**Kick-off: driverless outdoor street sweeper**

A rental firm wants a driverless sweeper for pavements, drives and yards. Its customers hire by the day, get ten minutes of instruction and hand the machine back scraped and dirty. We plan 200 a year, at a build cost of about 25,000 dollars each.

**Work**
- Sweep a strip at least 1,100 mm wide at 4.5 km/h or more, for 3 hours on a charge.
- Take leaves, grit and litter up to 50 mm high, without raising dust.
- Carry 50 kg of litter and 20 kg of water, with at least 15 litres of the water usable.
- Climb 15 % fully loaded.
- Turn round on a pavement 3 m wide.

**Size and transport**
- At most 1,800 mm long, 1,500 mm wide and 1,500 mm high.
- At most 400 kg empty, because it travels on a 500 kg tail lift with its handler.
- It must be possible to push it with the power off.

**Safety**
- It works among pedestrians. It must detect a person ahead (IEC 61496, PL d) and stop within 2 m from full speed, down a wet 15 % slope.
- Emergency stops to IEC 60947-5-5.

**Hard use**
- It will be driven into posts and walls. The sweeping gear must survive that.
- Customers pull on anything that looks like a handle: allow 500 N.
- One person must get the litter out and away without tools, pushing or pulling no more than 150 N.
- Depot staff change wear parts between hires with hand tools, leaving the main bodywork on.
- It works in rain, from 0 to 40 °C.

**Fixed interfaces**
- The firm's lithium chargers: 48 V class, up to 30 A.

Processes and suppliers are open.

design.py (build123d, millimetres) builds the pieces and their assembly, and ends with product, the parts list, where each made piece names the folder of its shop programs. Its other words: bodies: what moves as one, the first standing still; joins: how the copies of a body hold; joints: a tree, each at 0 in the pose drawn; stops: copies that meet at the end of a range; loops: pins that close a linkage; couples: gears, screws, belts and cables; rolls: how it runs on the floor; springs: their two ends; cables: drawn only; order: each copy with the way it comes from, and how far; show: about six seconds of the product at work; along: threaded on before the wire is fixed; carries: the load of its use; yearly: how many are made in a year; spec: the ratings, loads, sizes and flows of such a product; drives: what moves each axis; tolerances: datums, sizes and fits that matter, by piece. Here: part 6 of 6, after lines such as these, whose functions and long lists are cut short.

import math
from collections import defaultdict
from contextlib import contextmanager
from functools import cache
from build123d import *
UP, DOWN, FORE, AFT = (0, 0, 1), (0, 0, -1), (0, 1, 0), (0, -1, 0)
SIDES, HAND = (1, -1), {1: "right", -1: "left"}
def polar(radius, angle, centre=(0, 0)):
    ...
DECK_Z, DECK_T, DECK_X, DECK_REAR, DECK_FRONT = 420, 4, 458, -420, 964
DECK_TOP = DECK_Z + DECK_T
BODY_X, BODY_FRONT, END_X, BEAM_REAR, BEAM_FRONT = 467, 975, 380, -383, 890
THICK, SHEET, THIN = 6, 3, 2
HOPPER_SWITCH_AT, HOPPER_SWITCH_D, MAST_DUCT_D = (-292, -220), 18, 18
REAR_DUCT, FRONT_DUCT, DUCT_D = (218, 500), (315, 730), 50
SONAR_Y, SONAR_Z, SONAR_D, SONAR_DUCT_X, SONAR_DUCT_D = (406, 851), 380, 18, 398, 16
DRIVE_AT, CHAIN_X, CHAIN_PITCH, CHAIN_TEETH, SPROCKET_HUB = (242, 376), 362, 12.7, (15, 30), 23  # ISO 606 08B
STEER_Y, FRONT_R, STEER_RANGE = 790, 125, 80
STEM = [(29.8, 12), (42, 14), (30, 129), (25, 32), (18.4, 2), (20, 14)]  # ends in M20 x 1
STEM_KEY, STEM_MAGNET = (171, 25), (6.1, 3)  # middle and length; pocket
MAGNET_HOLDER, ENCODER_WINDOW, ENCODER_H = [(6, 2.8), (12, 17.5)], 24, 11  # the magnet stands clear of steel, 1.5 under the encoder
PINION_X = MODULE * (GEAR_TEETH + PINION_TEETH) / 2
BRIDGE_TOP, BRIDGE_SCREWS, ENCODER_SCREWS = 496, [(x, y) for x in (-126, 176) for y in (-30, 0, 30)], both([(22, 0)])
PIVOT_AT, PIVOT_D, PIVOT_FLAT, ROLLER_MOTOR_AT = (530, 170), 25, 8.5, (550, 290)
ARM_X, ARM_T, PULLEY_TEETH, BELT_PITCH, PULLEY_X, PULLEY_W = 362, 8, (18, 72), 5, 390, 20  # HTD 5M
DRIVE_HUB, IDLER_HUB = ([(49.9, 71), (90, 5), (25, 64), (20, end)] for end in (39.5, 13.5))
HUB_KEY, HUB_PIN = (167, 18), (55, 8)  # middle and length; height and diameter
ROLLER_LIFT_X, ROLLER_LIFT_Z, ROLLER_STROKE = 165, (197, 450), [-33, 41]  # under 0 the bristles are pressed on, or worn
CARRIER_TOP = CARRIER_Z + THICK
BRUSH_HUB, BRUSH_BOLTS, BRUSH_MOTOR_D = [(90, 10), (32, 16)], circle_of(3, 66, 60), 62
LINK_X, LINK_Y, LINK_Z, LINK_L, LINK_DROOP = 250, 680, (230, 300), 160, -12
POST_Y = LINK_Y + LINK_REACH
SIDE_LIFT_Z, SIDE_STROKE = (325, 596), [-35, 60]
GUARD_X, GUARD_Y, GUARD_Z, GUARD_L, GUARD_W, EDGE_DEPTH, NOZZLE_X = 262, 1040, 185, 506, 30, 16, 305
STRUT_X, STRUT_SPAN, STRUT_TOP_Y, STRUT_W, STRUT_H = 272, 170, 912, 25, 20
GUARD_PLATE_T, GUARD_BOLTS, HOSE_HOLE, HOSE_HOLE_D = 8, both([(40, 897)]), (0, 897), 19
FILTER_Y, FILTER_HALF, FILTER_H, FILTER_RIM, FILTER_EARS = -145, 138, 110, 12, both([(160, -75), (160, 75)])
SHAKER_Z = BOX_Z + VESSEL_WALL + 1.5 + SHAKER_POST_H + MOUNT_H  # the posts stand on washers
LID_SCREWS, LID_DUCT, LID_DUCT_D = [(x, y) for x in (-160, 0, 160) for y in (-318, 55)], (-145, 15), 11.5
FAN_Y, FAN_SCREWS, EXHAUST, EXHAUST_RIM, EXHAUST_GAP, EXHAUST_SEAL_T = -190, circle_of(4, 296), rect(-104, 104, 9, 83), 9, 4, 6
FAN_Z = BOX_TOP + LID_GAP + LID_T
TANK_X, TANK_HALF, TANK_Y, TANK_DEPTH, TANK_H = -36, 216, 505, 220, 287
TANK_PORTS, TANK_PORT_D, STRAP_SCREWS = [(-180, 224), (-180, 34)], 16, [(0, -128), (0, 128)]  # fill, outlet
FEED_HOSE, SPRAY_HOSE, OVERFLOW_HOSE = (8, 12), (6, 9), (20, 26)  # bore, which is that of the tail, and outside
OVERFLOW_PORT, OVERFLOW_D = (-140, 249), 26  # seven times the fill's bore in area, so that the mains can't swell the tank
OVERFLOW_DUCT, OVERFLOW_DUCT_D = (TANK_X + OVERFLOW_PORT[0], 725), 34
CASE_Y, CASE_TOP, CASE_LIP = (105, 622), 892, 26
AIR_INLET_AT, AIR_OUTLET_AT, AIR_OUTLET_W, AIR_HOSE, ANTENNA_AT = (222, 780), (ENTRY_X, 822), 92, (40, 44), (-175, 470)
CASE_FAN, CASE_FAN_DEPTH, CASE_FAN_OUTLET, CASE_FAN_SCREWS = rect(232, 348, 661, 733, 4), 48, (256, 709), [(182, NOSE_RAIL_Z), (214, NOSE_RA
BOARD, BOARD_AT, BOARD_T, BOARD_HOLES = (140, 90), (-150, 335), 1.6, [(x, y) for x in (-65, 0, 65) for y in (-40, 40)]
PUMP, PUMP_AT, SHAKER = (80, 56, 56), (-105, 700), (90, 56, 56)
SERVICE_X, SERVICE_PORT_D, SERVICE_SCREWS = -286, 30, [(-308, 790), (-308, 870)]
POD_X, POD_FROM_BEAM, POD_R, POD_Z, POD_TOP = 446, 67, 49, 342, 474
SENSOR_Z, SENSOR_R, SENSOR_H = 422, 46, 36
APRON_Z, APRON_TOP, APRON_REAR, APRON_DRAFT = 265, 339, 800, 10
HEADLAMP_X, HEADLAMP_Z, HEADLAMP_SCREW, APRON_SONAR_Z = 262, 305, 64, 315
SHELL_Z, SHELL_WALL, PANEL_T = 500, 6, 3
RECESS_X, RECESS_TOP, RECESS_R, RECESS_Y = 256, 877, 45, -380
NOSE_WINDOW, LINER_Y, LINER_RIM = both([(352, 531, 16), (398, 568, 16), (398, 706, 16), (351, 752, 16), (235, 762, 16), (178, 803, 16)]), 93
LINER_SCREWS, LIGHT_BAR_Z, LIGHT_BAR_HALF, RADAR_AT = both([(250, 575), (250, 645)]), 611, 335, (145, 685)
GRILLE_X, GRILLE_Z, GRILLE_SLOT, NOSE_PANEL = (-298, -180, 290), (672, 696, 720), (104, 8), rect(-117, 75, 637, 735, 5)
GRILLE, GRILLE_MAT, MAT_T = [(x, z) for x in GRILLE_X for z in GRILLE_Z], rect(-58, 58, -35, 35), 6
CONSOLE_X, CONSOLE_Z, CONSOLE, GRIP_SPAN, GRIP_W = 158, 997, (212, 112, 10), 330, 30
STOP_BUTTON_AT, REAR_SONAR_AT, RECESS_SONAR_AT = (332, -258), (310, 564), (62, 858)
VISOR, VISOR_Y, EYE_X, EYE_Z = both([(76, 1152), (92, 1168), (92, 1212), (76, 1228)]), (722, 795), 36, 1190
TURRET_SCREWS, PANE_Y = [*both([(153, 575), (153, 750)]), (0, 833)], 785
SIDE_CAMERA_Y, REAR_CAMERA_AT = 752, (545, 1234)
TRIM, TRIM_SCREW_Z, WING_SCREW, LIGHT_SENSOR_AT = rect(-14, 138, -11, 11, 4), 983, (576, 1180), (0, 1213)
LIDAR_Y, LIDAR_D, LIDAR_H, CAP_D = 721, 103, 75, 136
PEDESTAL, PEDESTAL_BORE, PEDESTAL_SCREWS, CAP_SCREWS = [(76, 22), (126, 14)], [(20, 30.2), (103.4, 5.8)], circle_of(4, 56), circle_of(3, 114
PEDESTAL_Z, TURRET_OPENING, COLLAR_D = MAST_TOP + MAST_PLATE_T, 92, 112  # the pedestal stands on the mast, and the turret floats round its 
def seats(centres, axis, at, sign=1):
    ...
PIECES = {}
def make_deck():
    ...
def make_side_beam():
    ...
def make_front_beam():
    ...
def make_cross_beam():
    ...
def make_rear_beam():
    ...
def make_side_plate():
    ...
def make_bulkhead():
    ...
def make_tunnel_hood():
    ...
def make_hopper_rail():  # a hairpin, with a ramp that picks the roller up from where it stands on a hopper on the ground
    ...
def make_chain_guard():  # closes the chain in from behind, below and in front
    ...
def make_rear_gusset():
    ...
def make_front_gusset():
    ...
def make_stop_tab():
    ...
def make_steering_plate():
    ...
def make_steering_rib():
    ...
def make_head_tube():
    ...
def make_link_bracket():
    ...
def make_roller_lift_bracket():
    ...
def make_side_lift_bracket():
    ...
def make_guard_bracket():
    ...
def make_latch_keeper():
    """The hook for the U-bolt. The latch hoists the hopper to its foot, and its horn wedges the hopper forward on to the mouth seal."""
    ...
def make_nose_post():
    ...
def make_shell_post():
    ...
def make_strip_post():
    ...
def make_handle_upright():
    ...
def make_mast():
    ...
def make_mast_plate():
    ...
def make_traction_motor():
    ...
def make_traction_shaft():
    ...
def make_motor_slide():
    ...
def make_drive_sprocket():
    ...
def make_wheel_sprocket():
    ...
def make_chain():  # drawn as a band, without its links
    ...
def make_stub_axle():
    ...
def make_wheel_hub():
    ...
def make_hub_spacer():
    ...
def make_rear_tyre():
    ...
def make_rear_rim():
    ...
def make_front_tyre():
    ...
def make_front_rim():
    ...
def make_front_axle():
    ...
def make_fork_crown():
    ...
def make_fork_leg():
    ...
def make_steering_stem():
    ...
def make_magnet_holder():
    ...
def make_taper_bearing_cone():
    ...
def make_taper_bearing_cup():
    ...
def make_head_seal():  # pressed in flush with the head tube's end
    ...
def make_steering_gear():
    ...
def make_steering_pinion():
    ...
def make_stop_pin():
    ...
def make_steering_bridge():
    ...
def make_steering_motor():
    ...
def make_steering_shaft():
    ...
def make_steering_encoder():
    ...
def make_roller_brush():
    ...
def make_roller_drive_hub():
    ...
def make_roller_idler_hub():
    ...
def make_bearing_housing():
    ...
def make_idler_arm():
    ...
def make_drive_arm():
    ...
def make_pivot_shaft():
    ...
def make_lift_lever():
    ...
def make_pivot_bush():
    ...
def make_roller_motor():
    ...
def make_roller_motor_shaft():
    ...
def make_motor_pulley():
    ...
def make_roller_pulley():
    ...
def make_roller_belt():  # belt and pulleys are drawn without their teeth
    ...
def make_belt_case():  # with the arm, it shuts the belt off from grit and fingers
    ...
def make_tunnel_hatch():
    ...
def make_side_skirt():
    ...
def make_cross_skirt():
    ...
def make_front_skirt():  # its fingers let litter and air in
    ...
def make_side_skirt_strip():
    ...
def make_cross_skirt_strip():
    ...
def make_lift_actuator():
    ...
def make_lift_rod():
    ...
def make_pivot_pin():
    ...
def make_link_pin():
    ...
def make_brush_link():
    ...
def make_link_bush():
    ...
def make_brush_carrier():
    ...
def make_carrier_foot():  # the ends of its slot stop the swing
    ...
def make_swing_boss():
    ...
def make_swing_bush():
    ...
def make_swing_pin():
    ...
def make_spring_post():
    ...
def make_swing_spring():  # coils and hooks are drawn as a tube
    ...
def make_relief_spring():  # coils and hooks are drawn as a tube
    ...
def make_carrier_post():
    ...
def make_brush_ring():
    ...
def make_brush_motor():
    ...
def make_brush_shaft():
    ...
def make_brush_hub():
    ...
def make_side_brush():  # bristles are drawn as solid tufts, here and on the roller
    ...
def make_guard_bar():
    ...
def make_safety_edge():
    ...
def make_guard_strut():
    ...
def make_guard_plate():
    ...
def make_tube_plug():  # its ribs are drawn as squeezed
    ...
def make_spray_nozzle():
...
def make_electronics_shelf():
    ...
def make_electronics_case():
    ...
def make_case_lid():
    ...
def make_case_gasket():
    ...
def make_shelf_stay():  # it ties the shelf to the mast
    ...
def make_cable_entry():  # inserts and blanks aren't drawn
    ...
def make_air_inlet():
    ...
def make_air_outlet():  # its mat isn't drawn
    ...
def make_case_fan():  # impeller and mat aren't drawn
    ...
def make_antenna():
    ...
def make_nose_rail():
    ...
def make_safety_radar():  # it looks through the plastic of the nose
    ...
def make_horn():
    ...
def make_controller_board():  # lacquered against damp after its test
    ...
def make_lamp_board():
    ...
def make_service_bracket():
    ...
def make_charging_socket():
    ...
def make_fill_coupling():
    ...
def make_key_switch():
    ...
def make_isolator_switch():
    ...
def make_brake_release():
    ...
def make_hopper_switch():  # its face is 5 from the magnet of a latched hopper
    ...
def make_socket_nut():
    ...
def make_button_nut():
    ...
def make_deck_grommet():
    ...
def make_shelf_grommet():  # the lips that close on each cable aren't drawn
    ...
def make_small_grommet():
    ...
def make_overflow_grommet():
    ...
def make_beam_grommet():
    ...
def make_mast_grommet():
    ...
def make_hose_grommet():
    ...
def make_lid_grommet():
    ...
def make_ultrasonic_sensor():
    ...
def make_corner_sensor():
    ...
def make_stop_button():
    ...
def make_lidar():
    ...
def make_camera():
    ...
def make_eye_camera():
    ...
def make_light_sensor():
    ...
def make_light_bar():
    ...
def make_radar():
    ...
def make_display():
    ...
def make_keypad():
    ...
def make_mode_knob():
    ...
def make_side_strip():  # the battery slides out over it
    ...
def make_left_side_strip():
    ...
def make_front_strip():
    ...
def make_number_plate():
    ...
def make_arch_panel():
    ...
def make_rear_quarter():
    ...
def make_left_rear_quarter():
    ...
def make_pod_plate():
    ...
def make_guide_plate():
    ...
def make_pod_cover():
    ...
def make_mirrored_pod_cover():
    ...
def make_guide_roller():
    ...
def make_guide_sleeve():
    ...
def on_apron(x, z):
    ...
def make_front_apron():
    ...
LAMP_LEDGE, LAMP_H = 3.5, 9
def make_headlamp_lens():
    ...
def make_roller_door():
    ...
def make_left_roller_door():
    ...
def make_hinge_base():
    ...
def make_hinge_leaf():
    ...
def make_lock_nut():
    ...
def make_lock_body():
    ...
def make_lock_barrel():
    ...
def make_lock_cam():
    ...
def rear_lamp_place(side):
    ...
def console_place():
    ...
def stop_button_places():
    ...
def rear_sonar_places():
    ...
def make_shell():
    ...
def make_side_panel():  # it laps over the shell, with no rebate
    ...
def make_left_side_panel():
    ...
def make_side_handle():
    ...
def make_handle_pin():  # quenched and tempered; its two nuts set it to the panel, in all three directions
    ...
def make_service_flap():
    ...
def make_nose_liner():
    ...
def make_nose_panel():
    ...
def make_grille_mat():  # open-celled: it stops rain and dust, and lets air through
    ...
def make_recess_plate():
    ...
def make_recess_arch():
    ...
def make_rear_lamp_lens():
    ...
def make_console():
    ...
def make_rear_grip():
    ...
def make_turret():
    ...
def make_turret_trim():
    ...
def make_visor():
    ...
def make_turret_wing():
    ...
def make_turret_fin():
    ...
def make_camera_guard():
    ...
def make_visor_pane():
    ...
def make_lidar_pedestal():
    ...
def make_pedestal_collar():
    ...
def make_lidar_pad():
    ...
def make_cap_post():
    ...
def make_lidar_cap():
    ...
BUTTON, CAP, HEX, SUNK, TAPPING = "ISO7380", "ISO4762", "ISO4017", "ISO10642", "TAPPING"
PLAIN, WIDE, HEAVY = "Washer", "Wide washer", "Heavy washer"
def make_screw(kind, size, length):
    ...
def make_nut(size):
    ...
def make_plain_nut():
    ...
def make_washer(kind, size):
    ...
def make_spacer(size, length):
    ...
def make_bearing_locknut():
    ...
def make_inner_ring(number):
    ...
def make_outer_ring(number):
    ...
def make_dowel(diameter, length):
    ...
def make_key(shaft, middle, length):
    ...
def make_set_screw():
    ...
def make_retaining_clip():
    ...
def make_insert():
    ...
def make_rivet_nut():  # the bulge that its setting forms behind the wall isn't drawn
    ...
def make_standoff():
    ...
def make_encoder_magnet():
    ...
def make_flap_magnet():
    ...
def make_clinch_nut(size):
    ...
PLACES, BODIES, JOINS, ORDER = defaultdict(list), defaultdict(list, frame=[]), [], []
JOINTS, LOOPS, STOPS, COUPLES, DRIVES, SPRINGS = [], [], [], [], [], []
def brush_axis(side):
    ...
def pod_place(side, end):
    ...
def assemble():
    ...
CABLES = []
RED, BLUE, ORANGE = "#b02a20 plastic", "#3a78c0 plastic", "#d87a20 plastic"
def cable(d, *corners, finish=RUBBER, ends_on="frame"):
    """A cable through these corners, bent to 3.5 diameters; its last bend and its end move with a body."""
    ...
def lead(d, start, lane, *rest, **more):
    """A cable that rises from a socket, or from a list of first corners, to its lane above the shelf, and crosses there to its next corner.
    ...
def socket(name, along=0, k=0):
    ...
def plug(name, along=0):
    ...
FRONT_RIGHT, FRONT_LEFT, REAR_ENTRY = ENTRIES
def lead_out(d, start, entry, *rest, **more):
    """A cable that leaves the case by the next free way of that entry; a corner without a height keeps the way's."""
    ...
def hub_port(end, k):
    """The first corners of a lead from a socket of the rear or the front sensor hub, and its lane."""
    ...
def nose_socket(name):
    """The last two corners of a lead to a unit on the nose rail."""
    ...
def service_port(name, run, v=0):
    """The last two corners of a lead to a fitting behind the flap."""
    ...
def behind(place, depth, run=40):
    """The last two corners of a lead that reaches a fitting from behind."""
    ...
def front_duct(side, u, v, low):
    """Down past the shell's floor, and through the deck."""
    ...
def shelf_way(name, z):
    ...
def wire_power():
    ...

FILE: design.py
def wire_drives():
    x, y = REAR_DUCT
    for k, side in enumerate(SIDES):
        lane_y, z = 400 + 20 * k, DRIVE_AT[1]
        lead(9, socket("Motor driver", 25, k), 854 + 10 * k, shelf_way(HAND[side], z), (x + 11 * side, lane_y, z), (side * 150, lane_y, z), (side * 150, DRIVE_AT[0] + 38, z))
        bowden = [(x + 14 * side, 660, 640), (x + 14 * side, y + 6, 560), (x + 14 * side, y + 6, z), (side * 60, 450, z), (side * 60, DRIVE_AT[0] + 35, z)]
        cable(5, *service_port("Brake release", 140, 5 * side)[::-1], *bowden)
        near, gland = ((brush_axis(side) * Pos(side * u, v, CARRIER_TOP + 53)).position for u, v in (polar(BRUSH_MOTOR_D / 2 + out, -65) for out in (34, 0)))
        lead_out(8, socket("Motor driver", 25 * side, 3 + k), (side, 1), *front_duct(side, 0, 0, 385), (side * 385, 745, 345), near, gland, ends_on=f"{HAND[side]} swing")
        lead_out(5, socket("Lift driver", 8 + 20 * side), (side, 1), (side * 190, 760), (side * 190, 760, 620), (side * (LINK_X - 12), POST_Y - 45, 620), (side * (LINK_X - 12), POST_Y - 45, SIDE_LIFT_Z[1] - 20), ends_on=f"{HAND[side]} lift case")
    lead(9, socket("Motor driver", 25, 2), 876, shelf_way("roller", 375), (60, 570, 375), (-90, *ROLLER_MOTOR_AT), (180 - ARM_X, *ROLLER_MOTOR_AT), ends_on="roller arm")
    lead_out(8, socket("Motor driver", -25, 5), FRONT_RIGHT, (PINION_X, STEER_Y), (PINION_X, STEER_Y, BRIDGE_TOP + 195))
    lead_out(5, socket("Lift driver", 12), FRONT_RIGHT, (ROLLER_LIFT_X + 10, LINK_Y + 30), (ROLLER_LIFT_X + 10, LINK_Y + 30, 600), (ROLLER_LIFT_X, LINK_Y + 40, 520), (ROLLER_LIFT_X, LINK_Y + 40, ROLLER_LIFT_Z[1] - 20), ends_on="roller lift case")
    chain = [socket("Computer", 85), *(socket("Motor driver", u, k) for k in range(6) for u in (-50, -40)), socket("Lift driver", -22)]
    for start, end in zip(chain[::2], chain[1::2]):
        lead(4, start, max(start[2], end[2]) + 20, end, finish=BLUE)
    lead_out(4, socket("Computer", 78), REAR_ENTRY, (-5, 0, FAN_Z + 104), (-5, FAN_Y + 55, FAN_Z + 104), finish=BLUE)
    lead(4, socket("Computer", -65), 830, plug("bus"), finish=BLUE)


def guard_duct(side, u, low):
    """From a front duct, down through the plate of that side's guard, to a bend that clears the lifted brush."""
    x, y = side * (STRUT_X + u), HOSE_HOLE[1] - 2
    return [*front_duct(side, 10 + u, 12, 345 - u), (side * (FRONT_DUCT[0] + 10 + u), y - 35, 345 - u), (x, y, 345 - u), (x, y, low)]


def wire_stops():
    relay = "Safety relay"
    lead(4, socket(relay, -45), 836, plug("stop"))
    lead_out(4, socket(relay, -36), REAR_ENTRY, (-280, 40), (-280, -100, 640), (*HOPPER_SWITCH_AT, 560), (*HOPPER_SWITCH_AT, DECK_TOP + 40))
    lead_out(4, socket(relay, -27), FRONT_LEFT, (-165, 760), (-165, 860, 770), *service_port("Brake release", 95))
    lead(4, socket(relay, -18), 864, socket("Motor driver", -25))
    lead_out(5, socket(relay, -9), FRONT_RIGHT, (40, 760), *nose_socket("Safety radar"))
    lead(4, socket(relay), 870, socket("Computer", -55))
    for k, (side, button) in enumerate(zip(SIDES, stop_button_places())):
        bend, end = behind(button, 36)
        lead_out(5, socket(relay, 9 + 9 * k), REAR_ENTRY, (bend.X / 2, 0, 900), (bend.X, bend.Y, 900), bend, end)
        lead(4, socket(relay, 27 + 9 * k), 880, socket("Contactor", 0, k))
        x, y = side * (STRUT_X - 4.7), GUARD_Y + GUARD_W / 2 + 4
        lead_out(3, socket(relay, 45 + 9 * k), (side, 1), *guard_duct(side, -4.7, 245), (x, y, 245), (x, y, GUARD_Z + 11.3))


def wire_sensors():
    lead_out(7, socket("Computer", 70), FRONT_RIGHT, (45, LIDAR_Y), (-10, LIDAR_Y), (0, LIDAR_Y, 1000), (0, LIDAR_Y, PEDESTAL_Z + PEDESTAL_BORE[0][1]))
    lead_out(3, socket("Computer", 20), FRONT_LEFT, (-32, 655), (-32, 655, 1160), (0, 615, REAR_CAMERA_AT[1]), (0, REAR_CAMERA_AT[0] + 12, REAR_CAMERA_AT[1]))
    lead_out(3, socket("Computer", 12), FRONT_LEFT, (-36, 750), (-20, 760, 1150), *behind(seats([LIGHT_SENSOR_AT], "y", PANE_Y)[0], 0, 25))
    lead(6, socket("Computer", -45), 875, socket("Router", -40))
    top = socket("Router", 20)
    cable(5, top, (*top[:2], 830), (*ANTENNA_AT, 830), (*ANTENNA_AT, CASE_TOP - 12))
    for k, v in enumerate((4, -4)):
        lead_out(4, socket("Computer", -25 + 10 * k), REAR_ENTRY, (0, 0, 910 + v), *behind(console_place() * Pos(0, v, 0), 3 - CONSOLE[2], 60))
    lead_out(5, plug("pump"), FRONT_LEFT, PUMP_AT, (*PUMP_AT, DECK_TOP + PUMP[2] + 8))
    lead_out(5, plug("shaker"), REAR_ENTRY, LID_DUCT, (*LID_DUCT, 660), (0, FILTER_Y, 660), (0, FILTER_Y, SHAKER_Z + DECK_T + SHAKER[2] + 8))
    lead_out(4, plug("horn"), FRONT_LEFT, (-120, 760), *nose_socket("Horn"))
    side_of_fan = (CASE_FAN[0][0], LINER_Y - 30, GRILLE_Z[1])
    lead_out(4, socket("Converter", -15), FRONT_RIGHT, (170, 760), (170, *side_of_fan[1:]), side_of_fan, finish=ORANGE)
    for k, name in enumerate(("light bar", "left lamps", "right lamps")):
        lead(4, plug(name), 824 + 6 * k, socket("Lamp junction", 5 * k - 18))
    lead_out(4, socket("Lamp junction", -3), FRONT_LEFT, (-60, 760), (0, 880, 700), (0, 880, LIGHT_BAR_Z), (0, LINER_Y + PANEL_T, LIGHT_BAR_Z))
    (trunk, low), (onward, _) = hub_port(1, 4), hub_port(1, 5)
    lead_out(4, plug("sensors"), FRONT_RIGHT, (45, 760), (45, 860, 700), (45, 860, low), (*trunk[:2], low), trunk, finish=BLUE)
    lead(4, *hub_port(-1, 4), (55, 680, hub_port(-1, 4)[1]), (55, 860, 700), (55, 860, low + 6), (*onward[:2], low + 6), onward, finish=BLUE)
    lead(4, *hub_port(1, 7), (RADAR_AT[0], 870, RADAR_AT[1]), (RADAR_AT[0], LINER_Y + PANEL_T, RADAR_AT[1]), finish=BLUE)
    lead(4, hub_port(1, 3)[0], BRIDGE_TOP + 40, (0, STEER_Y, BRIDGE_TOP + ENCODER_H), finish=BLUE)
    lead(4, *hub_port(-1, 5), *behind(seats([RECESS_SONAR_AT], "y", RECESS_Y, -1)[0], 16, 90), finish=BLUE)

    def along_deck(end, k, side):
        """From a hub to the side of the deck, under the shell's floor."""
        start, lane = hub_port(end, k)
        return start, lane, *([(side * 215, 916, lane), (side * 335, 916, lane)] if end > 0 else [(side * 284, 30, 450), (side * 370, 30, 450)])

    lead(4, *along_deck(1, 2, -1), (-335, 750, 478), (-305, 718, 478), (-305, 718, 385), (-290, 755, 385), (-130, 755, 385), (-130, 900, 322), *behind(on_apron(0, APRON_SONAR_Z), 16, 30), finish=BLUE)
    for side in SIDES:
        corner, flank, tail = range(10)[::-side][:3]
        lead_out(3, socket("Computer", 45 + 5 * side), (side, 1), (side * EYE_X, 742), (side * EYE_X, 742, EYE_Z), (side * EYE_X, PANE_Y + SHEET - 14, EYE_Z))
        lead_out(3, socket("Computer", 45 + 15 * side), (side, 1), (side * 40, 700), (side * 40, 700, 1080), (side * 55, SIDE_CAMERA_Y, 1160), (side * 55, SIDE_CAMERA_Y, EYE_Z), (side * (VISOR[1][0] - 12), SIDE_CAMERA_Y, EYE_Z))
        lead_out(4, socket("Lamp junction", 10 + 8 * side), REAR_ENTRY, (side * 200, 0, 884), (side * 340, -250, 884), *behind(rear_lamp_place(side), BOARD_T - LAMP_LEDGE, 50))
        lead_out(4, socket("Lamp junction", 10 + 3 * side), (side, 1), *front_duct(side, -8, 12, 400), (side * 300, 880, 400), *behind(on_apron(side * HEADLAMP_X, HEADLAMP_Z), BOARD_T - LAMP_LEDGE, 60))
        lead(4, *hub_port(-1, tail), (side * 290, -300, 620), *behind(rear_sonar_places()[side < 0], 16), finish=BLUE)
        for end, y, turn in zip(SIDES[::-1], SONAR_Y, (0, 870)):
            lead(4, *along_deck(end, flank, side), (side * SONAR_DUCT_X, y, 450), (side * SONAR_DUCT_X, y, SONAR_Z), (side * (BODY_X - 16), y, SONAR_Z), finish=BLUE)
            x, z = side * (POD_X - 25), SENSOR_Z + 12
            lead(4, *along_deck(end, corner, side), (x, turn, z), (x, pod_place(side, end).position.Y - end * 38.6, z), finish=BLUE)


def tank_port(k, out=16):
    return [TANK_X + TANK_PORTS[k][0], TANK_Y + TANK_DEPTH / 2 + out, DECK_TOP + TANK_PORTS[k][1]]


def lay_hoses():
    (fill, outlet), (pump_x, pump_y) = map(tank_port, range(2)), PUMP_AT
    level, brim = outlet[2], DECK_TOP + OVERFLOW_PORT[1]
    cable(FEED_HOSE[1], *service_port("Fill coupling", fill[0] - SERVICE_X - 26)[::-1], fill, finish="clear")
    cable(OVERFLOW_HOSE[1], (OVERFLOW_DUCT[0], fill[1], brim), (*OVERFLOW_DUCT, brim), (*OVERFLOW_DUCT, APRON_Z), finish="clear")
    cable(FEED_HOSE[1], outlet, (outlet[0], pump_y, level), (pump_x - PUMP[0] / 2, pump_y, level), finish="clear")
    for side in SIDES:
        tail = (side * NOZZLE_X, GUARD_Y)
        lead(SPRAY_HOSE[1], (pump_x + 25 * side, pump_y, DECK_TOP + PUMP[2] + 8), 560, *[(-190, 675, 560)] * (side < 0), *guard_duct(side, 1.8, 231)[1:], (*tail, 268), (*tail, GUARD_Z + 39), finish="clear")
    (fan_x, fan_z), (case_x, case_z), front, rear = CASE_FAN_OUTLET, AIR_INLET_AT, LINER_Y - MAT_T - CASE_FAN_DEPTH - 15, CASE_Y[1] + 15
    cable(AIR_HOSE[1], (fan_x, front, fan_z), (fan_x, front - 62, fan_z), (case_x, rear + 62, case_z), (case_x, rear, case_z))


if __name__ == "__main__":
    for work in (assemble, wire_power, wire_drives, wire_stops, wire_sensors, lay_hoses):
        work()
    assembly = Compound(children=[
        *[place * make_deck() for place in PLACES["Deck"]],  # Deck
        *[place * make_side_beam() for place in PLACES["Side beam"]],  # Side beam
        *[place * make_front_beam() for place in PLACES["Front beam"]],  # Front beam
        *[place * make_cross_beam() for place in PLACES["Cross beam"]],  # Cross beam
        *[place * make_rear_beam() for place in PLACES["Rear beam"]],  # Rear beam
        *[place * make_side_plate() for place in PLACES["Side plate"]],  # Side plate
        *[place * make_bulkhead() for place in PLACES["Bulkhead"]],  # Bulkhead
        *[place * make_tunnel_hood() for place in PLACES["Tunnel hood"]],  # Tunnel hood
        *[place * make_hopper_rail() for place in PLACES["Hopper rail"]],  # Hopper rail
        *[place * make_chain_guard() for place in PLACES["Chain guard"]],  # Chain guard
        *[place * make_rear_gusset() for place in PLACES["Rear gusset"]],  # Rear gusset
        *[place * make_front_gusset() for place in PLACES["Front gusset"]],  # Front gusset
        *[place * make_stop_tab() for place in PLACES["Stop tab"]],  # Stop tab
        *[place * make_steering_plate() for place in PLACES["Steering plate"]],  # Steering plate
        *[place * make_steering_rib() for place in PLACES["Steering rib"]],  # Steering rib
        *[place * make_head_tube() for place in PLACES["Head tube"]],  # Head tube
        *[place * make_link_bracket() for place in PLACES["Link bracket"]],  # Link bracket
        *[place * make_roller_lift_bracket() for place in PLACES["Roller lift bracket"]],  # Roller lift bracket
        *[place * make_side_lift_bracket() for place in PLACES["Side lift bracket"]],  # Side lift bracket
        *[place * make_guard_bracket() for place in PLACES["Guard bracket"]],  # Guard bracket
        *[place * make_latch_keeper() for place in PLACES["Latch keeper"]],  # Latch keeper
        *[place * make_nose_post() for place in PLACES["Nose post"]],  # Nose post
        *[place * make_shell_post() for place in PLACES["Shell post"]],  # Shell post
        *[place * make_strip_post() for place in PLACES["Strip post"]],  # Strip post
        *[place * make_handle_upright() for place in PLACES["Handle upright"]],  # Handle upright
        *[place * make_mast() for place in PLACES["Mast"]],  # Mast
        *[place * make_mast_plate() for place in PLACES["Mast plate"]],  # Mast plate
        *[place * make_traction_motor() for place in PLACES["Traction motor"]],  # Traction motor
        *[place * make_traction_shaft() for place in PLACES["Traction shaft"]],  # Traction shaft
        *[place * make_motor_slide() for place in PLACES["Motor slide"]],  # Motor slide
        *[place * make_drive_sprocket() for place in PLACES["Drive sprocket"]],  # Drive sprocket
        *[place * make_wheel_sprocket() for place in PLACES["Wheel sprocket"]],  # Wheel sprocket
        *[place * make_chain() for place in PLACES["Chain"]],  # Chain
        *[place * make_stub_axle() for place in PLACES["Stub axle"]],  # Stub axle
        *[place * make_wheel_hub() for place in PLACES["Wheel hub"]],  # Wheel hub
        *[place * make_hub_spacer() for place in PLACES["Hub spacer"]],  # Hub spacer
        *[place * make_rear_tyre() for place in PLACES["Rear tyre"]],  # Rear tyre
        *[place * make_rear_rim() for place in PLACES["Rear rim"]],  # Rear rim
        *[place * make_front_tyre() for place in PLACES["Front tyre"]],  # Front tyre
        *[place * make_front_rim() for place in PLACES["Front rim"]],  # Front rim
        *[place * make_front_axle() for place in PLACES["Front axle"]],  # Front axle
        *[place * make_fork_crown() for place in PLACES["Fork crown"]],  # Fork crown
        *[place * make_fork_leg() for place in PLACES["Fork leg"]],  # Fork leg
        *[place * make_steering_stem() for place in PLACES["Steering stem"]],  # Steering stem
        *[place * make_magnet_holder() for place in PLACES["Magnet holder"]],  # Magnet holder
        *[place * make_taper_bearing_cone() for place in PLACES["Taper bearing cone"]],  # Taper bearing cone
        *[place * make_taper_bearing_cup() for place in PLACES["Taper bearing cup"]],  # Taper bearing cup
        *[place * make_head_seal() for place in PLACES["Head seal"]],  # Head seal
        *[place * make_steering_gear() for place in PLACES["Steering gear"]],  # Steering gear
        *[place * make_steering_pinion() for place in PLACES["Steering pinion"]],  # Steering pinion
        *[place * make_stop_pin() for place in PLACES["Stop pin"]],  # Stop pin
        *[place * make_steering_bridge() for place in PLACES["Steering bridge"]],  # Steering bridge
        *[place * make_steering_motor() for place in PLACES["Steering motor"]],  # Steering motor
        *[place * make_steering_shaft() for place in PLACES["Steering shaft"]],  # Steering shaft
        *[place * make_steering_encoder() for place in PLACES["Steering encoder"]],  # Steering encoder
        *[place * make_roller_brush() for place in PLACES["Roller brush"]],  # Roller brush
        *[place * make_roller_drive_hub() for place in PLACES["Roller drive hub"]],  # Roller drive hub
        *[place * make_roller_idler_hub() for place in PLACES["Roller idler hub"]],  # Roller idler hub
        *[place * make_bearing_housing() for place in PLACES["Bearing housing"]],  # Bearing housing
        *[place * make_idler_arm() for place in PLACES["Idler arm"]],  # Idler arm
        *[place * make_drive_arm() for place in PLACES["Drive arm"]],  # Drive arm
        *[place * make_pivot_shaft() for place in PLACES["Pivot shaft"]],  # Pivot shaft
        *[place * make_lift_lever() for place in PLACES["Lift lever"]],  # Lift lever
        *[place * make_pivot_bush() for place in PLACES["Pivot bush"]],  # Pivot bush
        *[place * make_roller_motor() for place in PLACES["Roller motor"]],  # Roller motor
        *[place * make_roller_motor_shaft() for place in PLACES["Roller motor shaft"]],  # Roller motor shaft
        *[place * make_motor_pulley() for place in PLACES["Motor pulley"]],  # Motor pulley
        *[place * make_roller_pulley() for place in PLACES["Roller pulley"]],  # Roller pulley
        *[place * make_roller_belt() for place in PLACES["Roller belt"]],  # Roller belt
        *[place * make_belt_case() for place in PLACES["Belt case"]],  # Belt case
        *[place * make_tunnel_hatch() for place in PLACES["Tunnel hatch"]],  # Tunnel hatch
        *[place * make_side_skirt() for place in PLACES["Side skirt"]],  # Side skirt
        *[place * make_cross_skirt() for place in PLACES["Cross skirt"]],  # Cross skirt
        *[place * make_front_skirt() for place in PLACES["Front skirt"]],  # Front skirt
        *[place * make_side_skirt_strip() for place in PLACES["Side skirt strip"]],  # Side skirt strip
        *[place * make_cross_skirt_strip() for place in PLACES["Cross skirt strip"]],  # Cross skirt strip
        *[place * make_lift_actuator() for place in PLACES["Lift actuator"]],  # Lift actuator
        *[place * make_lift_rod() for place in PLACES["Lift rod"]],  # Lift rod
        *[place * make_pivot_pin() for place in PLACES["Pivot pin"]],  # Pivot pin
        *[place * make_link_pin() for place in PLACES["Link pin"]],  # Link pin
        *[place * make_brush_link() for place in PLACES["Brush link"]],  # Brush link
        *[place * make_link_bush() for place in PLACES["Link bush"]],  # Link bush
        *[place * make_brush_carrier() for place in PLACES["Brush carrier"]],  # Brush carrier
        *[place * make_carrier_foot() for place in PLACES["Carrier foot"]],  # Carrier foot
        *[place * make_swing_boss() for place in PLACES["Swing boss"]],  # Swing boss
        *[place * make_swing_bush() for place in PLACES["Swing bush"]],  # Swing bush
        *[place * make_swing_pin() for place in PLACES["Swing pin"]],  # Swing pin
        *[place * make_spring_post() for place in PLACES["Spring post"]],  # Spring post
        *[place * make_swing_spring() for place in PLACES["Swing spring"]],  # Swing spring
        *[place * make_relief_spring() for place in PLACES["Relief spring"]],  # Relief spring
        *[place * make_carrier_post() for place in PLACES["Carrier post"]],  # Carrier post
        *[place * make_brush_ring() for place in PLACES["Brush ring"]],  # Brush ring
        *[place * make_brush_motor() for place in PLACES["Brush motor"]],  # Brush motor
        *[place * make_brush_shaft() for place in PLACES["Brush shaft"]],  # Brush shaft
        *[place * make_brush_hub() for place in PLACES["Brush hub"]],  # Brush hub
        *[place * make_side_brush() for place in PLACES["Side brush"]],  # Side brush
        *[place * make_guard_bar() for place in PLACES["Guard bar"]],  # Guard bar
        *[place * make_safety_edge() for place in PLACES["Safety edge"]],  # Safety edge
        *[place * make_guard_strut() for place in PLACES["Guard strut"]],  # Guard strut
        *[place * make_guard_plate() for place in PLACES["Guard plate"]],  # Guard plate
        *[place * make_tube_plug() for place in PLACES["Tube plug"]],  # Tube plug
        *[place * make_spray_nozzle() for place in PLACES["Spray nozzle"]],  # Spray nozzle
        *[place * make_hopper() for place in PLACES["Hopper"]],  # Hopper
        *[place * make_latch_spine() for place in PLACES["Latch spine"]],  # Latch spine
        *[place * make_hopper_axle() for place in PLACES["Hopper axle"]],  # Hopper axle
        *[place * make_hopper_roller() for place in PLACES["Hopper roller"]],  # Hopper roller
        *[place * make_axle_collar() for place in PLACES["Axle collar"]],  # Axle collar
        *[place * make_switch_magnet() for place in PLACES["Switch magnet"]],  # Switch magnet
        *[place * make_hopper_bar() for place in PLACES["Hopper bar"]],  # Hopper bar
        *[place * make_bar_backing() for place in PLACES["Bar backing"]],  # Bar backing
        *[place * make_round_plug() for place in PLACES["Round plug"]],  # Round plug
        *[place * make_castor_fork() for place in PLACES["Castor fork"]],  # Castor fork
        *[place * make_castor_wheel() for place in PLACES["Castor wheel"]],  # Castor wheel
        *[place * make_latch_base() for place in PLACES["Latch base"]],  # Latch base
        *[place * make_latch_lever() for place in PLACES["Latch lever"]],  # Latch lever
        *[place * make_latch_trunnion() for place in PLACES["Latch trunnion"]],  # Latch trunnion
        *[place * make_latch_loop() for place in PLACES["Latch loop"]],  # Latch loop
        *[place * make_latch_grip() for place in PLACES["Latch grip"]],  # Latch grip
        *[place * make_hopper_top_seal() for place in PLACES["Hopper top seal"]],  # Hopper top seal
        *[place * make_hopper_mouth_seal() for place in PLACES["Hopper mouth seal"]],  # Hopper mouth seal
        *[place * make_filter_box_gasket() for place in PLACES["Filter box gasket"]],  # Filter box gasket
        *[place * make_fan_plate_gasket() for place in PLACES["Fan plate gasket"]],  # Fan plate gasket
        *[place * make_exhaust_gasket() for place in PLACES["Exhaust gasket"]],  # Exhaust gasket
        *[place * make_filter_box() for place in PLACES["Filter box"]],  # Filter box
        *[place * make_panel_filter() for place in PLACES["Panel filter"]],  # Panel filter
        *[place * make_thumb_screw() for place in PLACES["Thumb screw"]],  # Thumb screw
        *[place * make_shaker_post() for place in PLACES["Shaker post"]],  # Shaker post
        *[place * make_shaker_mount() for place in PLACES["Shaker mount"]],  # Shaker mount
        *[place * make_shaker_frame() for place in PLACES["Shaker frame"]],  # Shaker frame
        *[place * make_shaker_comb() for place in PLACES["Shaker comb"]],  # Shaker comb
        *[place * make_fan_plate() for place in PLACES["Fan plate"]],  # Fan plate
        *[place * make_fan_housing() for place in PLACES["Fan housing"]],  # Fan housing
        *[place * make_fan_impeller() for place in PLACES["Fan impeller"]],  # Fan impeller
        *[place * make_water_tank() for place in PLACES["Water tank"]],  # Water tank
        *[place * make_tank_fitting() for place in PLACES["Tank fitting"]],  # Tank fitting
        *[place * make_overflow_fitting() for place in PLACES["Overflow fitting"]],  # Overflow fitting
        *[place * make_tank_pad() for place in PLACES["Tank pad"]],  # Tank pad
        *[place * make_tank_side_pad() for place in PLACES["Tank side pad"]],  # Tank side pad
        *[place * make_tank_strap() for place in PLACES["Tank strap"]],  # Tank strap
        *[place * make_water_pump() for place in PLACES["Water pump"]],  # Water pump
        *[place * make_filter_shaker() for place in PLACES["Filter shaker"]],  # Filter shaker
        *[place * make_computer() for place in PLACES["Computer"]],  # Computer
        *[place * make_converter() for place in PLACES["Converter"]],  # Converter
        *[place * make_safety_relay() for place in PLACES["Safety relay"]],  # Safety relay
        *[place * make_motor_driver() for place in PLACES["Motor driver"]],  # Motor driver
        *[place * make_contactor() for place in PLACES["Contactor"]],  # Contactor
        *[place * make_lift_converter() for place in PLACES["Lift converter"]],  # Lift converter
        *[place * make_main_fuse() for place in PLACES["Main fuse"]],  # Main fuse
        *[place * make_branch_fuses() for place in PLACES["Branch fuses"]],  # Branch fuses
        *[place * make_distribution_block() for place in PLACES["Distribution block"]],  # Distribution block
        *[place * make_lift_driver() for place in PLACES["Lift driver"]],  # Lift driver
        *[place * make_router() for place in PLACES["Router"]],  # Router
        *[place * make_sensor_hub() for place in PLACES["Sensor hub"]],  # Sensor hub
        *[place * make_lamp_junction() for place in PLACES["Lamp junction"]],  # Lamp junction
        *[place * make_battery() for place in PLACES["Battery"]],  # Battery
        *[place * make_battery_tray() for place in PLACES["Battery tray"]],  # Battery tray
        *[place * make_electronics_shelf() for place in PLACES["Electronics shelf"]],  # Electronics shelf
        *[place * make_electronics_case() for place in PLACES["Electronics case"]],  # Electronics case
        *[place * make_case_lid() for place in PLACES["Case lid"]],  # Case lid
        *[place * make_case_gasket() for place in PLACES["Case gasket"]],  # Case gasket
        *[place * make_shelf_stay() for place in PLACES["Shelf stay"]],  # Shelf stay
        *[place * make_cable_entry() for place in PLACES["Cable entry"]],  # Cable entry
        *[place * make_air_inlet() for place in PLACES["Air inlet"]],  # Air inlet
        *[place * make_air_outlet() for place in PLACES["Air outlet"]],  # Air outlet
        *[place * make_case_fan() for place in PLACES["Case fan"]],  # Case fan
        *[place * make_antenna() for place in PLACES["Antenna"]],  # Antenna
        *[place * make_nose_rail() for place in PLACES["Nose rail"]],  # Nose rail
        *[place * make_safety_radar() for place in PLACES["Safety radar"]],  # Safety radar
        *[place * make_horn() for place in PLACES["Horn"]],  # Horn
        *[place * make_controller_board() for place in PLACES["Controller board"]],  # Controller board
        *[place * make_lamp_board() for place in PLACES["Lamp board"]],  # Lamp board
        *[place * make_service_bracket() for place in PLACES["Service bracket"]],  # Service bracket
        *[place * make_charging_socket() for place in PLACES["Charging socket"]],  # Charging socket
        *[place * make_fill_coupling() for place in PLACES["Fill coupling"]],  # Fill coupling
        *[place * make_key_switch() for place in PLACES["Key switch"]],  # Key switch
        *[place * make_isolator_switch() for place in PLACES["Isolator switch"]],  # Isolator switch
        *[place * make_brake_release() for place in PLACES["Brake release"]],  # Brake release

        *[place * make_hopper_switch() for place in PLACES["Hopper switch"]],  # Hopper switch
        *[place * make_socket_nut() for place in PLACES["Socket nut"]],  # Socket nut
        *[place * make_button_nut() for place in PLACES["Button nut"]],  # Button nut
        *[place * make_deck_grommet() for place in PLACES["Deck grommet"]],  # Deck grommet
        *[place * make_shelf_grommet() for place in PLACES["Shelf grommet"]],  # Shelf grommet
        *[place * make_small_grommet() for place in PLACES["Small grommet"]],  # Small grommet
        *[place * make_overflow_grommet() for place in PLACES["Overflow grommet"]],  # Overflow grommet
        *[place * make_beam_grommet() for place in PLACES["Beam grommet"]],  # Beam grommet
        *[place * make_mast_grommet() for place in PLACES["Mast grommet"]],  # Mast grommet
        *[place * make_hose_grommet() for place in PLACES["Hose grommet"]],  # Hose grommet
        *[place * make_lid_grommet() for place in PLACES["Lid grommet"]],  # Lid grommet
        *[place * make_ultrasonic_sensor() for place in PLACES["Ultrasonic sensor"]],  # Ultrasonic sensor
        *[place * make_corner_sensor() for place in PLACES["Corner sensor"]],  # Corner sensor
        *[place * make_stop_button() for place in PLACES["Stop button"]],  # Stop button
        *[place * make_lidar() for place in PLACES["Lidar"]],  # Lidar
        *[place * make_camera() for place in PLACES["Camera"]],  # Camera
        *[place * make_eye_camera() for place in PLACES["Eye camera"]],  # Eye camera
        *[place * make_light_sensor() for place in PLACES["Light sensor"]],  # Light sensor
        *[place * make_light_bar() for place in PLACES["Light bar"]],  # Light bar
        *[place * make_radar() for place in PLACES["Radar"]],  # Radar
        *[place * make_display() for place in PLACES["Display"]],  # Display
        *[place * make_keypad() for place in PLACES["Keypad"]],  # Keypad
        *[place * make_mode_knob() for place in PLACES["Mode knob"]],  # Mode knob
        *[place * make_side_strip() for place in PLACES["Side strip"]],  # Side strip
        *[place * make_left_side_strip() for place in PLACES["Left side strip"]],  # Left side strip
        *[place * make_front_strip() for place in PLACES["Front strip"]],  # Front strip
        *[place * make_number_plate() for place in PLACES["Number plate"]],  # Number plate
        *[place * make_arch_panel() for place in PLACES["Arch panel"]],  # Arch panel
        *[place * make_rear_quarter() for place in PLACES["Rear quarter"]],  # Rear quarter
        *[place * make_left_rear_quarter() for place in PLACES["Left rear quarter"]],  # Left rear quarter
        *[place * make_pod_plate() for place in PLACES["Pod plate"]],  # Pod plate
        *[place * make_guide_plate() for place in PLACES["Guide plate"]],  # Guide plate
        *[place * make_pod_cover() for place in PLACES["Pod cover"]],  # Pod cover
        *[place * make_mirrored_pod_cover() for place in PLACES["Mirrored pod cover"]],  # Mirrored pod cover
        *[place * make_guide_roller() for place in PLACES["Guide roller"]],  # Guide roller
        *[place * make_guide_sleeve() for place in PLACES["Guide sleeve"]],  # Guide sleeve
        *[place * make_front_apron() for place in PLACES["Front apron"]],  # Front apron
        *[place * make_headlamp_lens() for place in PLACES["Headlamp lens"]],  # Headlamp lens
        *[place * make_roller_door() for place in PLACES["Roller door"]],  # Roller door
        *[place * make_left_roller_door() for place in PLACES["Left roller door"]],  # Left roller door
        *[place * make_hinge_base() for place in PLACES["Hinge base"]],  # Hinge base
        *[place * make_hinge_leaf() for place in PLACES["Hinge leaf"]],  # Hinge leaf
        *[place * make_lock_nut() for place in PLACES["Lock nut"]],  # Lock nut
        *[place * make_lock_body() for place in PLACES["Lock body"]],  # Lock body
        *[place * make_lock_barrel() for place in PLACES["Lock barrel"]],  # Lock barrel
        *[place * make_lock_cam() for place in PLACES["Lock cam"]],  # Lock cam
        *[place * make_shell() for place in PLACES["Shell"]],  # Shell
        *[place * make_side_panel() for place in PLACES["Side panel"]],  # Side panel
        *[place * make_left_side_panel() for place in PLACES["Left side panel"]],  # Left side panel
        *[place * make_side_handle() for place in PLACES["Side handle"]],  # Side handle
        *[place * make_handle_pin() for place in PLACES["Handle pin"]],  # Handle pin
        *[place * make_service_flap() for place in PLACES["Service flap"]],  # Service flap
        *[place * make_nose_liner() for place in PLACES["Nose liner"]],  # Nose liner
        *[place * make_nose_panel() for place in PLACES["Nose panel"]],  # Nose panel
        *[place * make_grille_mat() for place in PLACES["Grille mat"]],  # Grille mat
        *[place * make_recess_plate() for place in PLACES["Recess plate"]],  # Recess plate
        *[place * make_recess_arch() for place in PLACES["Recess arch"]],  # Recess arch
        *[place * make_rear_lamp_lens() for place in PLACES["Rear lamp lens"]],  # Rear lamp lens
        *[place * make_console() for place in PLACES["Console"]],  # Console
        *[place * make_rear_grip() for place in PLACES["Rear grip"]],  # Rear grip
        *[place * make_turret() for place in PLACES["Turret"]],  # Turret
        *[place * make_turret_trim() for place in PLACES["Turret trim"]],  # Turret trim
        *[place * make_visor() for place in PLACES["Visor"]],  # Visor
        *[place * make_turret_wing() for place in PLACES["Turret wing"]],  # Turret wing
        *[place * make_turret_fin() for place in PLACES["Turret fin"]],  # Turret fin
        *[place * make_camera_guard() for place in PLACES["Camera guard"]],  # Camera guard
        *[place * make_visor_pane() for place in PLACES["Visor pane"]],  # Visor pane
        *[place * make_lidar_pedestal() for place in PLACES["Lidar pedestal"]],  # Lidar pedestal
        *[place * make_pedestal_collar() for place in PLACES["Pedestal collar"]],  # Pedestal collar
        *[place * make_lidar_pad() for place in PLACES["Lidar pad"]],  # Lidar pad
        *[place * make_cap_post() for place in PLACES["Cap post"]],  # Cap post
        *[place * make_lidar_cap() for place in PLACES["Lidar cap"]],  # Lidar cap
        *[place * make_plain_nut() for place in PLACES["Plain nut"]],  # Plain nut
        *[place * make_bearing_locknut() for place in PLACES["Bearing locknut"]],  # Bearing locknut
        *[place * make_set_screw() for place in PLACES["Set screw"]],  # Set screw
        *[place * make_retaining_clip() for place in PLACES["Retaining clip"]],  # Retaining clip
        *[place * make_insert() for place in PLACES["Insert"]],  # Insert
        *[place * make_rivet_nut() for place in PLACES["Rivet nut"]],  # Rivet nut
        *[place * make_standoff() for place in PLACES["Standoff"]],  # Standoff
        *[place * make_encoder_magnet() for place in PLACES["Encoder magnet"]],  # Encoder magnet
        *[place * make_flap_magnet() for place in PLACES["Flap magnet"]],  # Flap magnet
        *[place * make_inner_ring(6204) for place in PLACES["Bearing 6204 inner ring"]],  # Bearing 6204 inner ring
        *[place * make_outer_ring(6204) for place in PLACES["Bearing 6204 outer ring"]],  # Bearing 6204 outer ring
        *[place * make_inner_ring(6205) for place in PLACES["Bearing 6205 inner ring"]],  # Bearing 6205 inner ring
        *[place * make_outer_ring(6205) for place in PLACES["Bearing 6205 outer ring"]],  # Bearing 6205 outer ring
        *[place * make_screw(HEX, 6, 14) for place in PLACES["Bolt M6x14 with thread lock"]],  # Bolt M6x14 with thread lock
        *[place * make_screw(HEX, 6, 16) for place in PLACES["Bolt M6x16 with thread lock"]],  # Bolt M6x16 with thread lock
        *[place * make_screw(HEX, 8, 16) for place in PLACES["Bolt M8x16 with thread lock"]],  # Bolt M8x16 with thread lock
        *[place * make_screw(HEX, 8, 20) for place in PLACES["Bolt M8x20 with thread lock"]],  # Bolt M8x20 with thread lock
        *[place * make_screw(HEX, 8, 30) for place in PLACES["Bolt M8x30 with thread lock"]],  # Bolt M8x30 with thread lock
        *[place * make_screw(HEX, 10, 20) for place in PLACES["Bolt M10x20 with thread lock"]],  # Bolt M10x20 with thread lock
        *[place * make_screw(HEX, 10, 25) for place in PLACES["Bolt M10x25 with thread lock"]],  # Bolt M10x25 with thread lock
        *[place * make_screw(BUTTON, 3, 6) for place in PLACES["Button screw M3x6"]],  # Button screw M3x6
        *[place * make_screw(BUTTON, 4, 8) for place in PLACES["Button screw M4x8"]],  # Button screw M4x8
        *[place * make_screw(BUTTON, 4, 12) for place in PLACES["Button screw M4x12"]],  # Button screw M4x12
        *[place * make_screw(BUTTON, 5, 8) for place in PLACES["Button screw M5x8"]],  # Button screw M5x8
        *[place * make_screw(BUTTON, 5, 10) for place in PLACES["Button screw M5x10"]],  # Button screw M5x10
        *[place * make_screw(BUTTON, 5, 12) for place in PLACES["Button screw M5x12"]],  # Button screw M5x12
        *[place * make_screw(BUTTON, 5, 16) for place in PLACES["Button screw M5x16"]],  # Button screw M5x16
        *[place * make_screw(BUTTON, 5, 20) for place in PLACES["Button screw M5x20"]],  # Button screw M5x20
        *[place * make_screw(BUTTON, 5, 25) for place in PLACES["Button screw M5x25"]],  # Button screw M5x25
        *[place * make_screw(BUTTON, 5, 50) for place in PLACES["Button screw M5x50"]],  # Button screw M5x50
        *[place * make_screw(BUTTON, 6, 10) for place in PLACES["Button screw M6x10"]],  # Button screw M6x10
        *[place * make_screw(BUTTON, 6, 12) for place in PLACES["Button screw M6x12"]],  # Button screw M6x12
        *[place * make_screw(BUTTON, 6, 16) for place in PLACES["Button screw M6x16"]],  # Button screw M6x16
        *[place * make_screw(BUTTON, 6, 20) for place in PLACES["Button screw M6x20"]],  # Button screw M6x20
        *[place * make_screw(BUTTON, 6, 25) for place in PLACES["Button screw M6x25"]],  # Button screw M6x25
        *[place * make_screw(BUTTON, 6, 40) for place in PLACES["Button screw M6x40"]],  # Button screw M6x40
        *[place * make_screw(BUTTON, 6, 60) for place in PLACES["Button screw M6x60"]],  # Button screw M6x60
        *[place * make_screw(CAP, 6, 35) for place in PLACES["Cap screw M6x35"]],  # Cap screw M6x35
        *[place * make_screw(CAP, 6, 70) for place in PLACES["Cap screw M6x70"]],  # Cap screw M6x70
        *[place * make_clinch_nut(4) for place in PLACES["Clinch nut M4"]],  # Clinch nut M4
        *[place * make_clinch_nut(6) for place in PLACES["Clinch nut M6"]],  # Clinch nut M6
        *[place * make_screw(SUNK, 5, 12) for place in PLACES["Countersunk screw M5x12"]],  # Countersunk screw M5x12
        *[place * make_screw(SUNK, 5, 40) for place in PLACES["Countersunk screw M5x40"]],  # Countersunk screw M5x40
        *[place * make_screw(SUNK, 6, 16) for place in PLACES["Countersunk screw M6x16"]],  # Countersunk screw M6x16
        *[place * make_screw(SUNK, 6, 20) for place in PLACES["Countersunk screw M6x20"]],  # Countersunk screw M6x20
        *[place * make_screw(SUNK, 8, 20) for place in PLACES["Countersunk screw M8x20"]],  # Countersunk screw M8x20
        *[place * make_screw(SUNK, 8, 25) for place in PLACES["Countersunk screw M8x25"]],  # Countersunk screw M8x25
        *[place * make_dowel(4, 12) for place in PLACES["Dowel 4x12"]],  # Dowel 4x12
        *[place * make_dowel(5, 10) for place in PLACES["Dowel 5x10"]],  # Dowel 5x10
        *[place * make_dowel(8, 70) for place in PLACES["Dowel 8x70"]],  # Dowel 8x70
        *[place * make_washer(HEAVY, 6) for place in PLACES["Heavy washer M6"]],  # Heavy washer M6
        *[place * make_key(DRIVE_HUB[-1][0], *HUB_KEY) for place in PLACES["Key 6x18"]],  # Key 6x18
        *[place * make_key(STEM[3][0], *STEM_KEY) for place in PLACES["Key 8x25"]],  # Key 8x25
        *[place * make_nut(4) for place in PLACES["Nut M4"]],  # Nut M4
        *[place * make_nut(5) for place in PLACES["Nut M5"]],  # Nut M5
        *[place * make_nut(6) for place in PLACES["Nut M6"]],  # Nut M6
        *[place * make_nut(8) for place in PLACES["Nut M8"]],  # Nut M8
        *[place * make_nut(12) for place in PLACES["Nut M12"]],  # Nut M12
        *[place * make_spacer(5, 2) for place in PLACES["Spacer 5x2"]],  # Spacer 5x2
        *[place * make_spacer(5, 13) for place in PLACES["Spacer 5x13"]],  # Spacer 5x13
        *[place * make_spacer(6, 4) for place in PLACES["Spacer 6x4"]],  # Spacer 6x4
        *[place * make_spacer(6, 4.5) for place in PLACES["Spacer 6x4.5"]],  # Spacer 6x4.5
        *[place * make_spacer(6, 8) for place in PLACES["Spacer 6x8"]],  # Spacer 6x8
        *[place * make_spacer(6, 51) for place in PLACES["Spacer 6x51"]],  # Spacer 6x51
        *[place * make_spacer(8, 3) for place in PLACES["Spacer 8x3"]],  # Spacer 8x3
        *[place * make_spacer(8, 6) for place in PLACES["Spacer 8x6"]],  # Spacer 8x6
        *[place * make_spacer(20, 5) for place in PLACES["Spacer 20x5"]],  # Spacer 20x5
        *[place * make_screw(TAPPING, 2.9, 9.5) for place in PLACES["Tapping screw 2.9x9.5"]],  # Tapping screw 2.9x9.5
        *[place * make_screw(TAPPING, 2.9, 13) for place in PLACES["Tapping screw 2.9x13"]],  # Tapping screw 2.9x13
        *[place * make_washer(PLAIN, 4) for place in PLACES["Washer M4"]],  # Washer M4
        *[place * make_washer(PLAIN, 5) for place in PLACES["Washer M5"]],  # Washer M5
        *[place * make_washer(PLAIN, 6) for place in PLACES["Washer M6"]],  # Washer M6
        *[place * make_washer(PLAIN, 8) for place in PLACES["Washer M8"]],  # Washer M8
        *[place * make_washer(PLAIN, 12) for place in PLACES["Washer M12"]],  # Washer M12
        *[place * make_washer(WIDE, 5) for place in PLACES["Wide washer M5"]],  # Wide washer M5
        *[place * make_washer(WIDE, 6) for place in PLACES["Wide washer M6"]],  # Wide washer M6
        *[place * make_washer(WIDE, 8) for place in PLACES["Wide washer M8"]],  # Wide washer M8
    ])

SWEEPING = ("right brush", "left brush", "roller", "fan")
LIFTS = {"right lift": SIDE_STROKE[1], "left lift": SIDE_STROKE[1], "roller lift": ROLLER_STROKE[1]}

product = {
    "name": "Autonomous outdoor street sweeper",
    "yearly": 200,

    "pieces": PIECES,
    "bodies": dict(BODIES),
    "joins": JOINS,
    "joints": JOINTS,
    "stops": STOPS,
    "loops": LOOPS,
    "couples": COUPLES,
    "drives": DRIVES,
    "springs": SPRINGS,
    "tolerances": {"together": [["Deck", "Steering bridge"]]},
    "rolls": {"along": list(FORE), "wheels": [["right wheel", "Rear tyre-1"], ["left wheel", "Rear tyre-2"], ["front wheel", "Front tyre-1"]]},
    "carries": [{"on": ["Hopper-1"], "newtons": 500}, {"on": ["Water tank-1"], "newtons": 205}],
    # 48 V, 100 A: battery > main fuse > isolator, behind the flap > two contactors in series > distribution block, and back to the battery (16 mm2).
    #   Fused two-core leads go from the block to the six motor drivers (20 A, 50 A peak), to the fan (5 A) and to the lift converter (3 A).
    #   Drivers 1 to 6 reach their motors by one hybrid cable each (phases, encoder, brake): right and left traction
    #   (18 A, 42 A peak, with brake), roller (20 A), right and left brush (3 A), steering (6 A).
    #   Lift converter > lift driver (24 V, 5 A) > three actuators (motor, end switches, potentiometer).
    # 48 V, 30 A: charging socket > 40 A branch fuse > the isolator's outlet, at the first contactor's inlet; and back to the return bar.
    # 24 V, 15 A: converter, fed by the 15 A branch fuse and turned on by the key switch > computer (4 A), controller board (5 A), safety relay (2 A), case fan (1 A).
    #   Computer > lidar and router (power and Ethernet; the router's antenna is on the case), five cameras (coax), daylight sensor, display and keypad.
    #   Controller board > pump; filter shaker; horn, which sounds before a start and in reverse;
    #   lamp junction > light bar, which flashes as the beacon, and left and right lamps, which flash for a turn.
    #   Controller board > front sensor hub > rear sensor hub (power and CAN); radar, steering encoder, sonars and corner sensors have a port each.
    # Stop: both buttons, the safety radar (fed by the relay), the computer's way-clear output (lidar, radar, sonars, corner sensors), both safety edges,
    #   the hopper switch, the charging socket's pilot and the brake release's contact > safety relay >
    #   both contactor coils, with their mirror contacts fed back, and safe torque off at driver 1, from where the CAN leads carry it to the others.
    #   Either contactor cuts all drives, fan and lifts too, and the spring brakes close; the board reads the relay.
    #   The safety radar's field is as wide as the brushes and ends 3000 ahead of the guards, beyond a stop from full speed
    #   down a wet slope of 12 degrees with the hopper empty. The edges are for what lies under that field at a crawl; reverse is held to 0.3 m/s, and the way downhill to 4.5 km/h.
    #   The brake release, turned by its key, opens both brakes by Bowden cables, so that the robot can be pushed without power.
    # CAN: computer > drivers 1 to 6 > lift driver; computer > fan, controller board and battery.
    # Water, in the clear hoses: fill coupling > tank > pump > two nozzles; the overflow goes down through the deck.
    # Air: front skirt > tunnel > hopper > filter > fan > slots in the recess plate. None of it enters the shell.
    # Cooling air, 35 m3/h: right nose grille > case fan > hose > electronics case > outlet filter > the shell's side vents; 150 W warm it by 13 K.
    "cables": CABLES,
    "order": ORDER,
    "show": [
        {"move": {"roll": 500, **dict.fromkeys(SWEEPING, 1080)}, "seconds": 2.5, "steady": True},
        {"move": {**LIFTS, "steering": 60}, "seconds": 1.2},
        {"move": {"steering": -60}, "seconds": 1.2},
        {"move": {**dict.fromkeys(LIFTS, 0), "steering": 0}, "seconds": 1.2},
    ],
    "spec": {"grams": 320000, "volts": 48, "run_hours": 3, "flows": [{"of": "water", "bar": 0, "in": tank_port(0, 12), "out": tank_port(1, 12), "bore": 5}]},
}
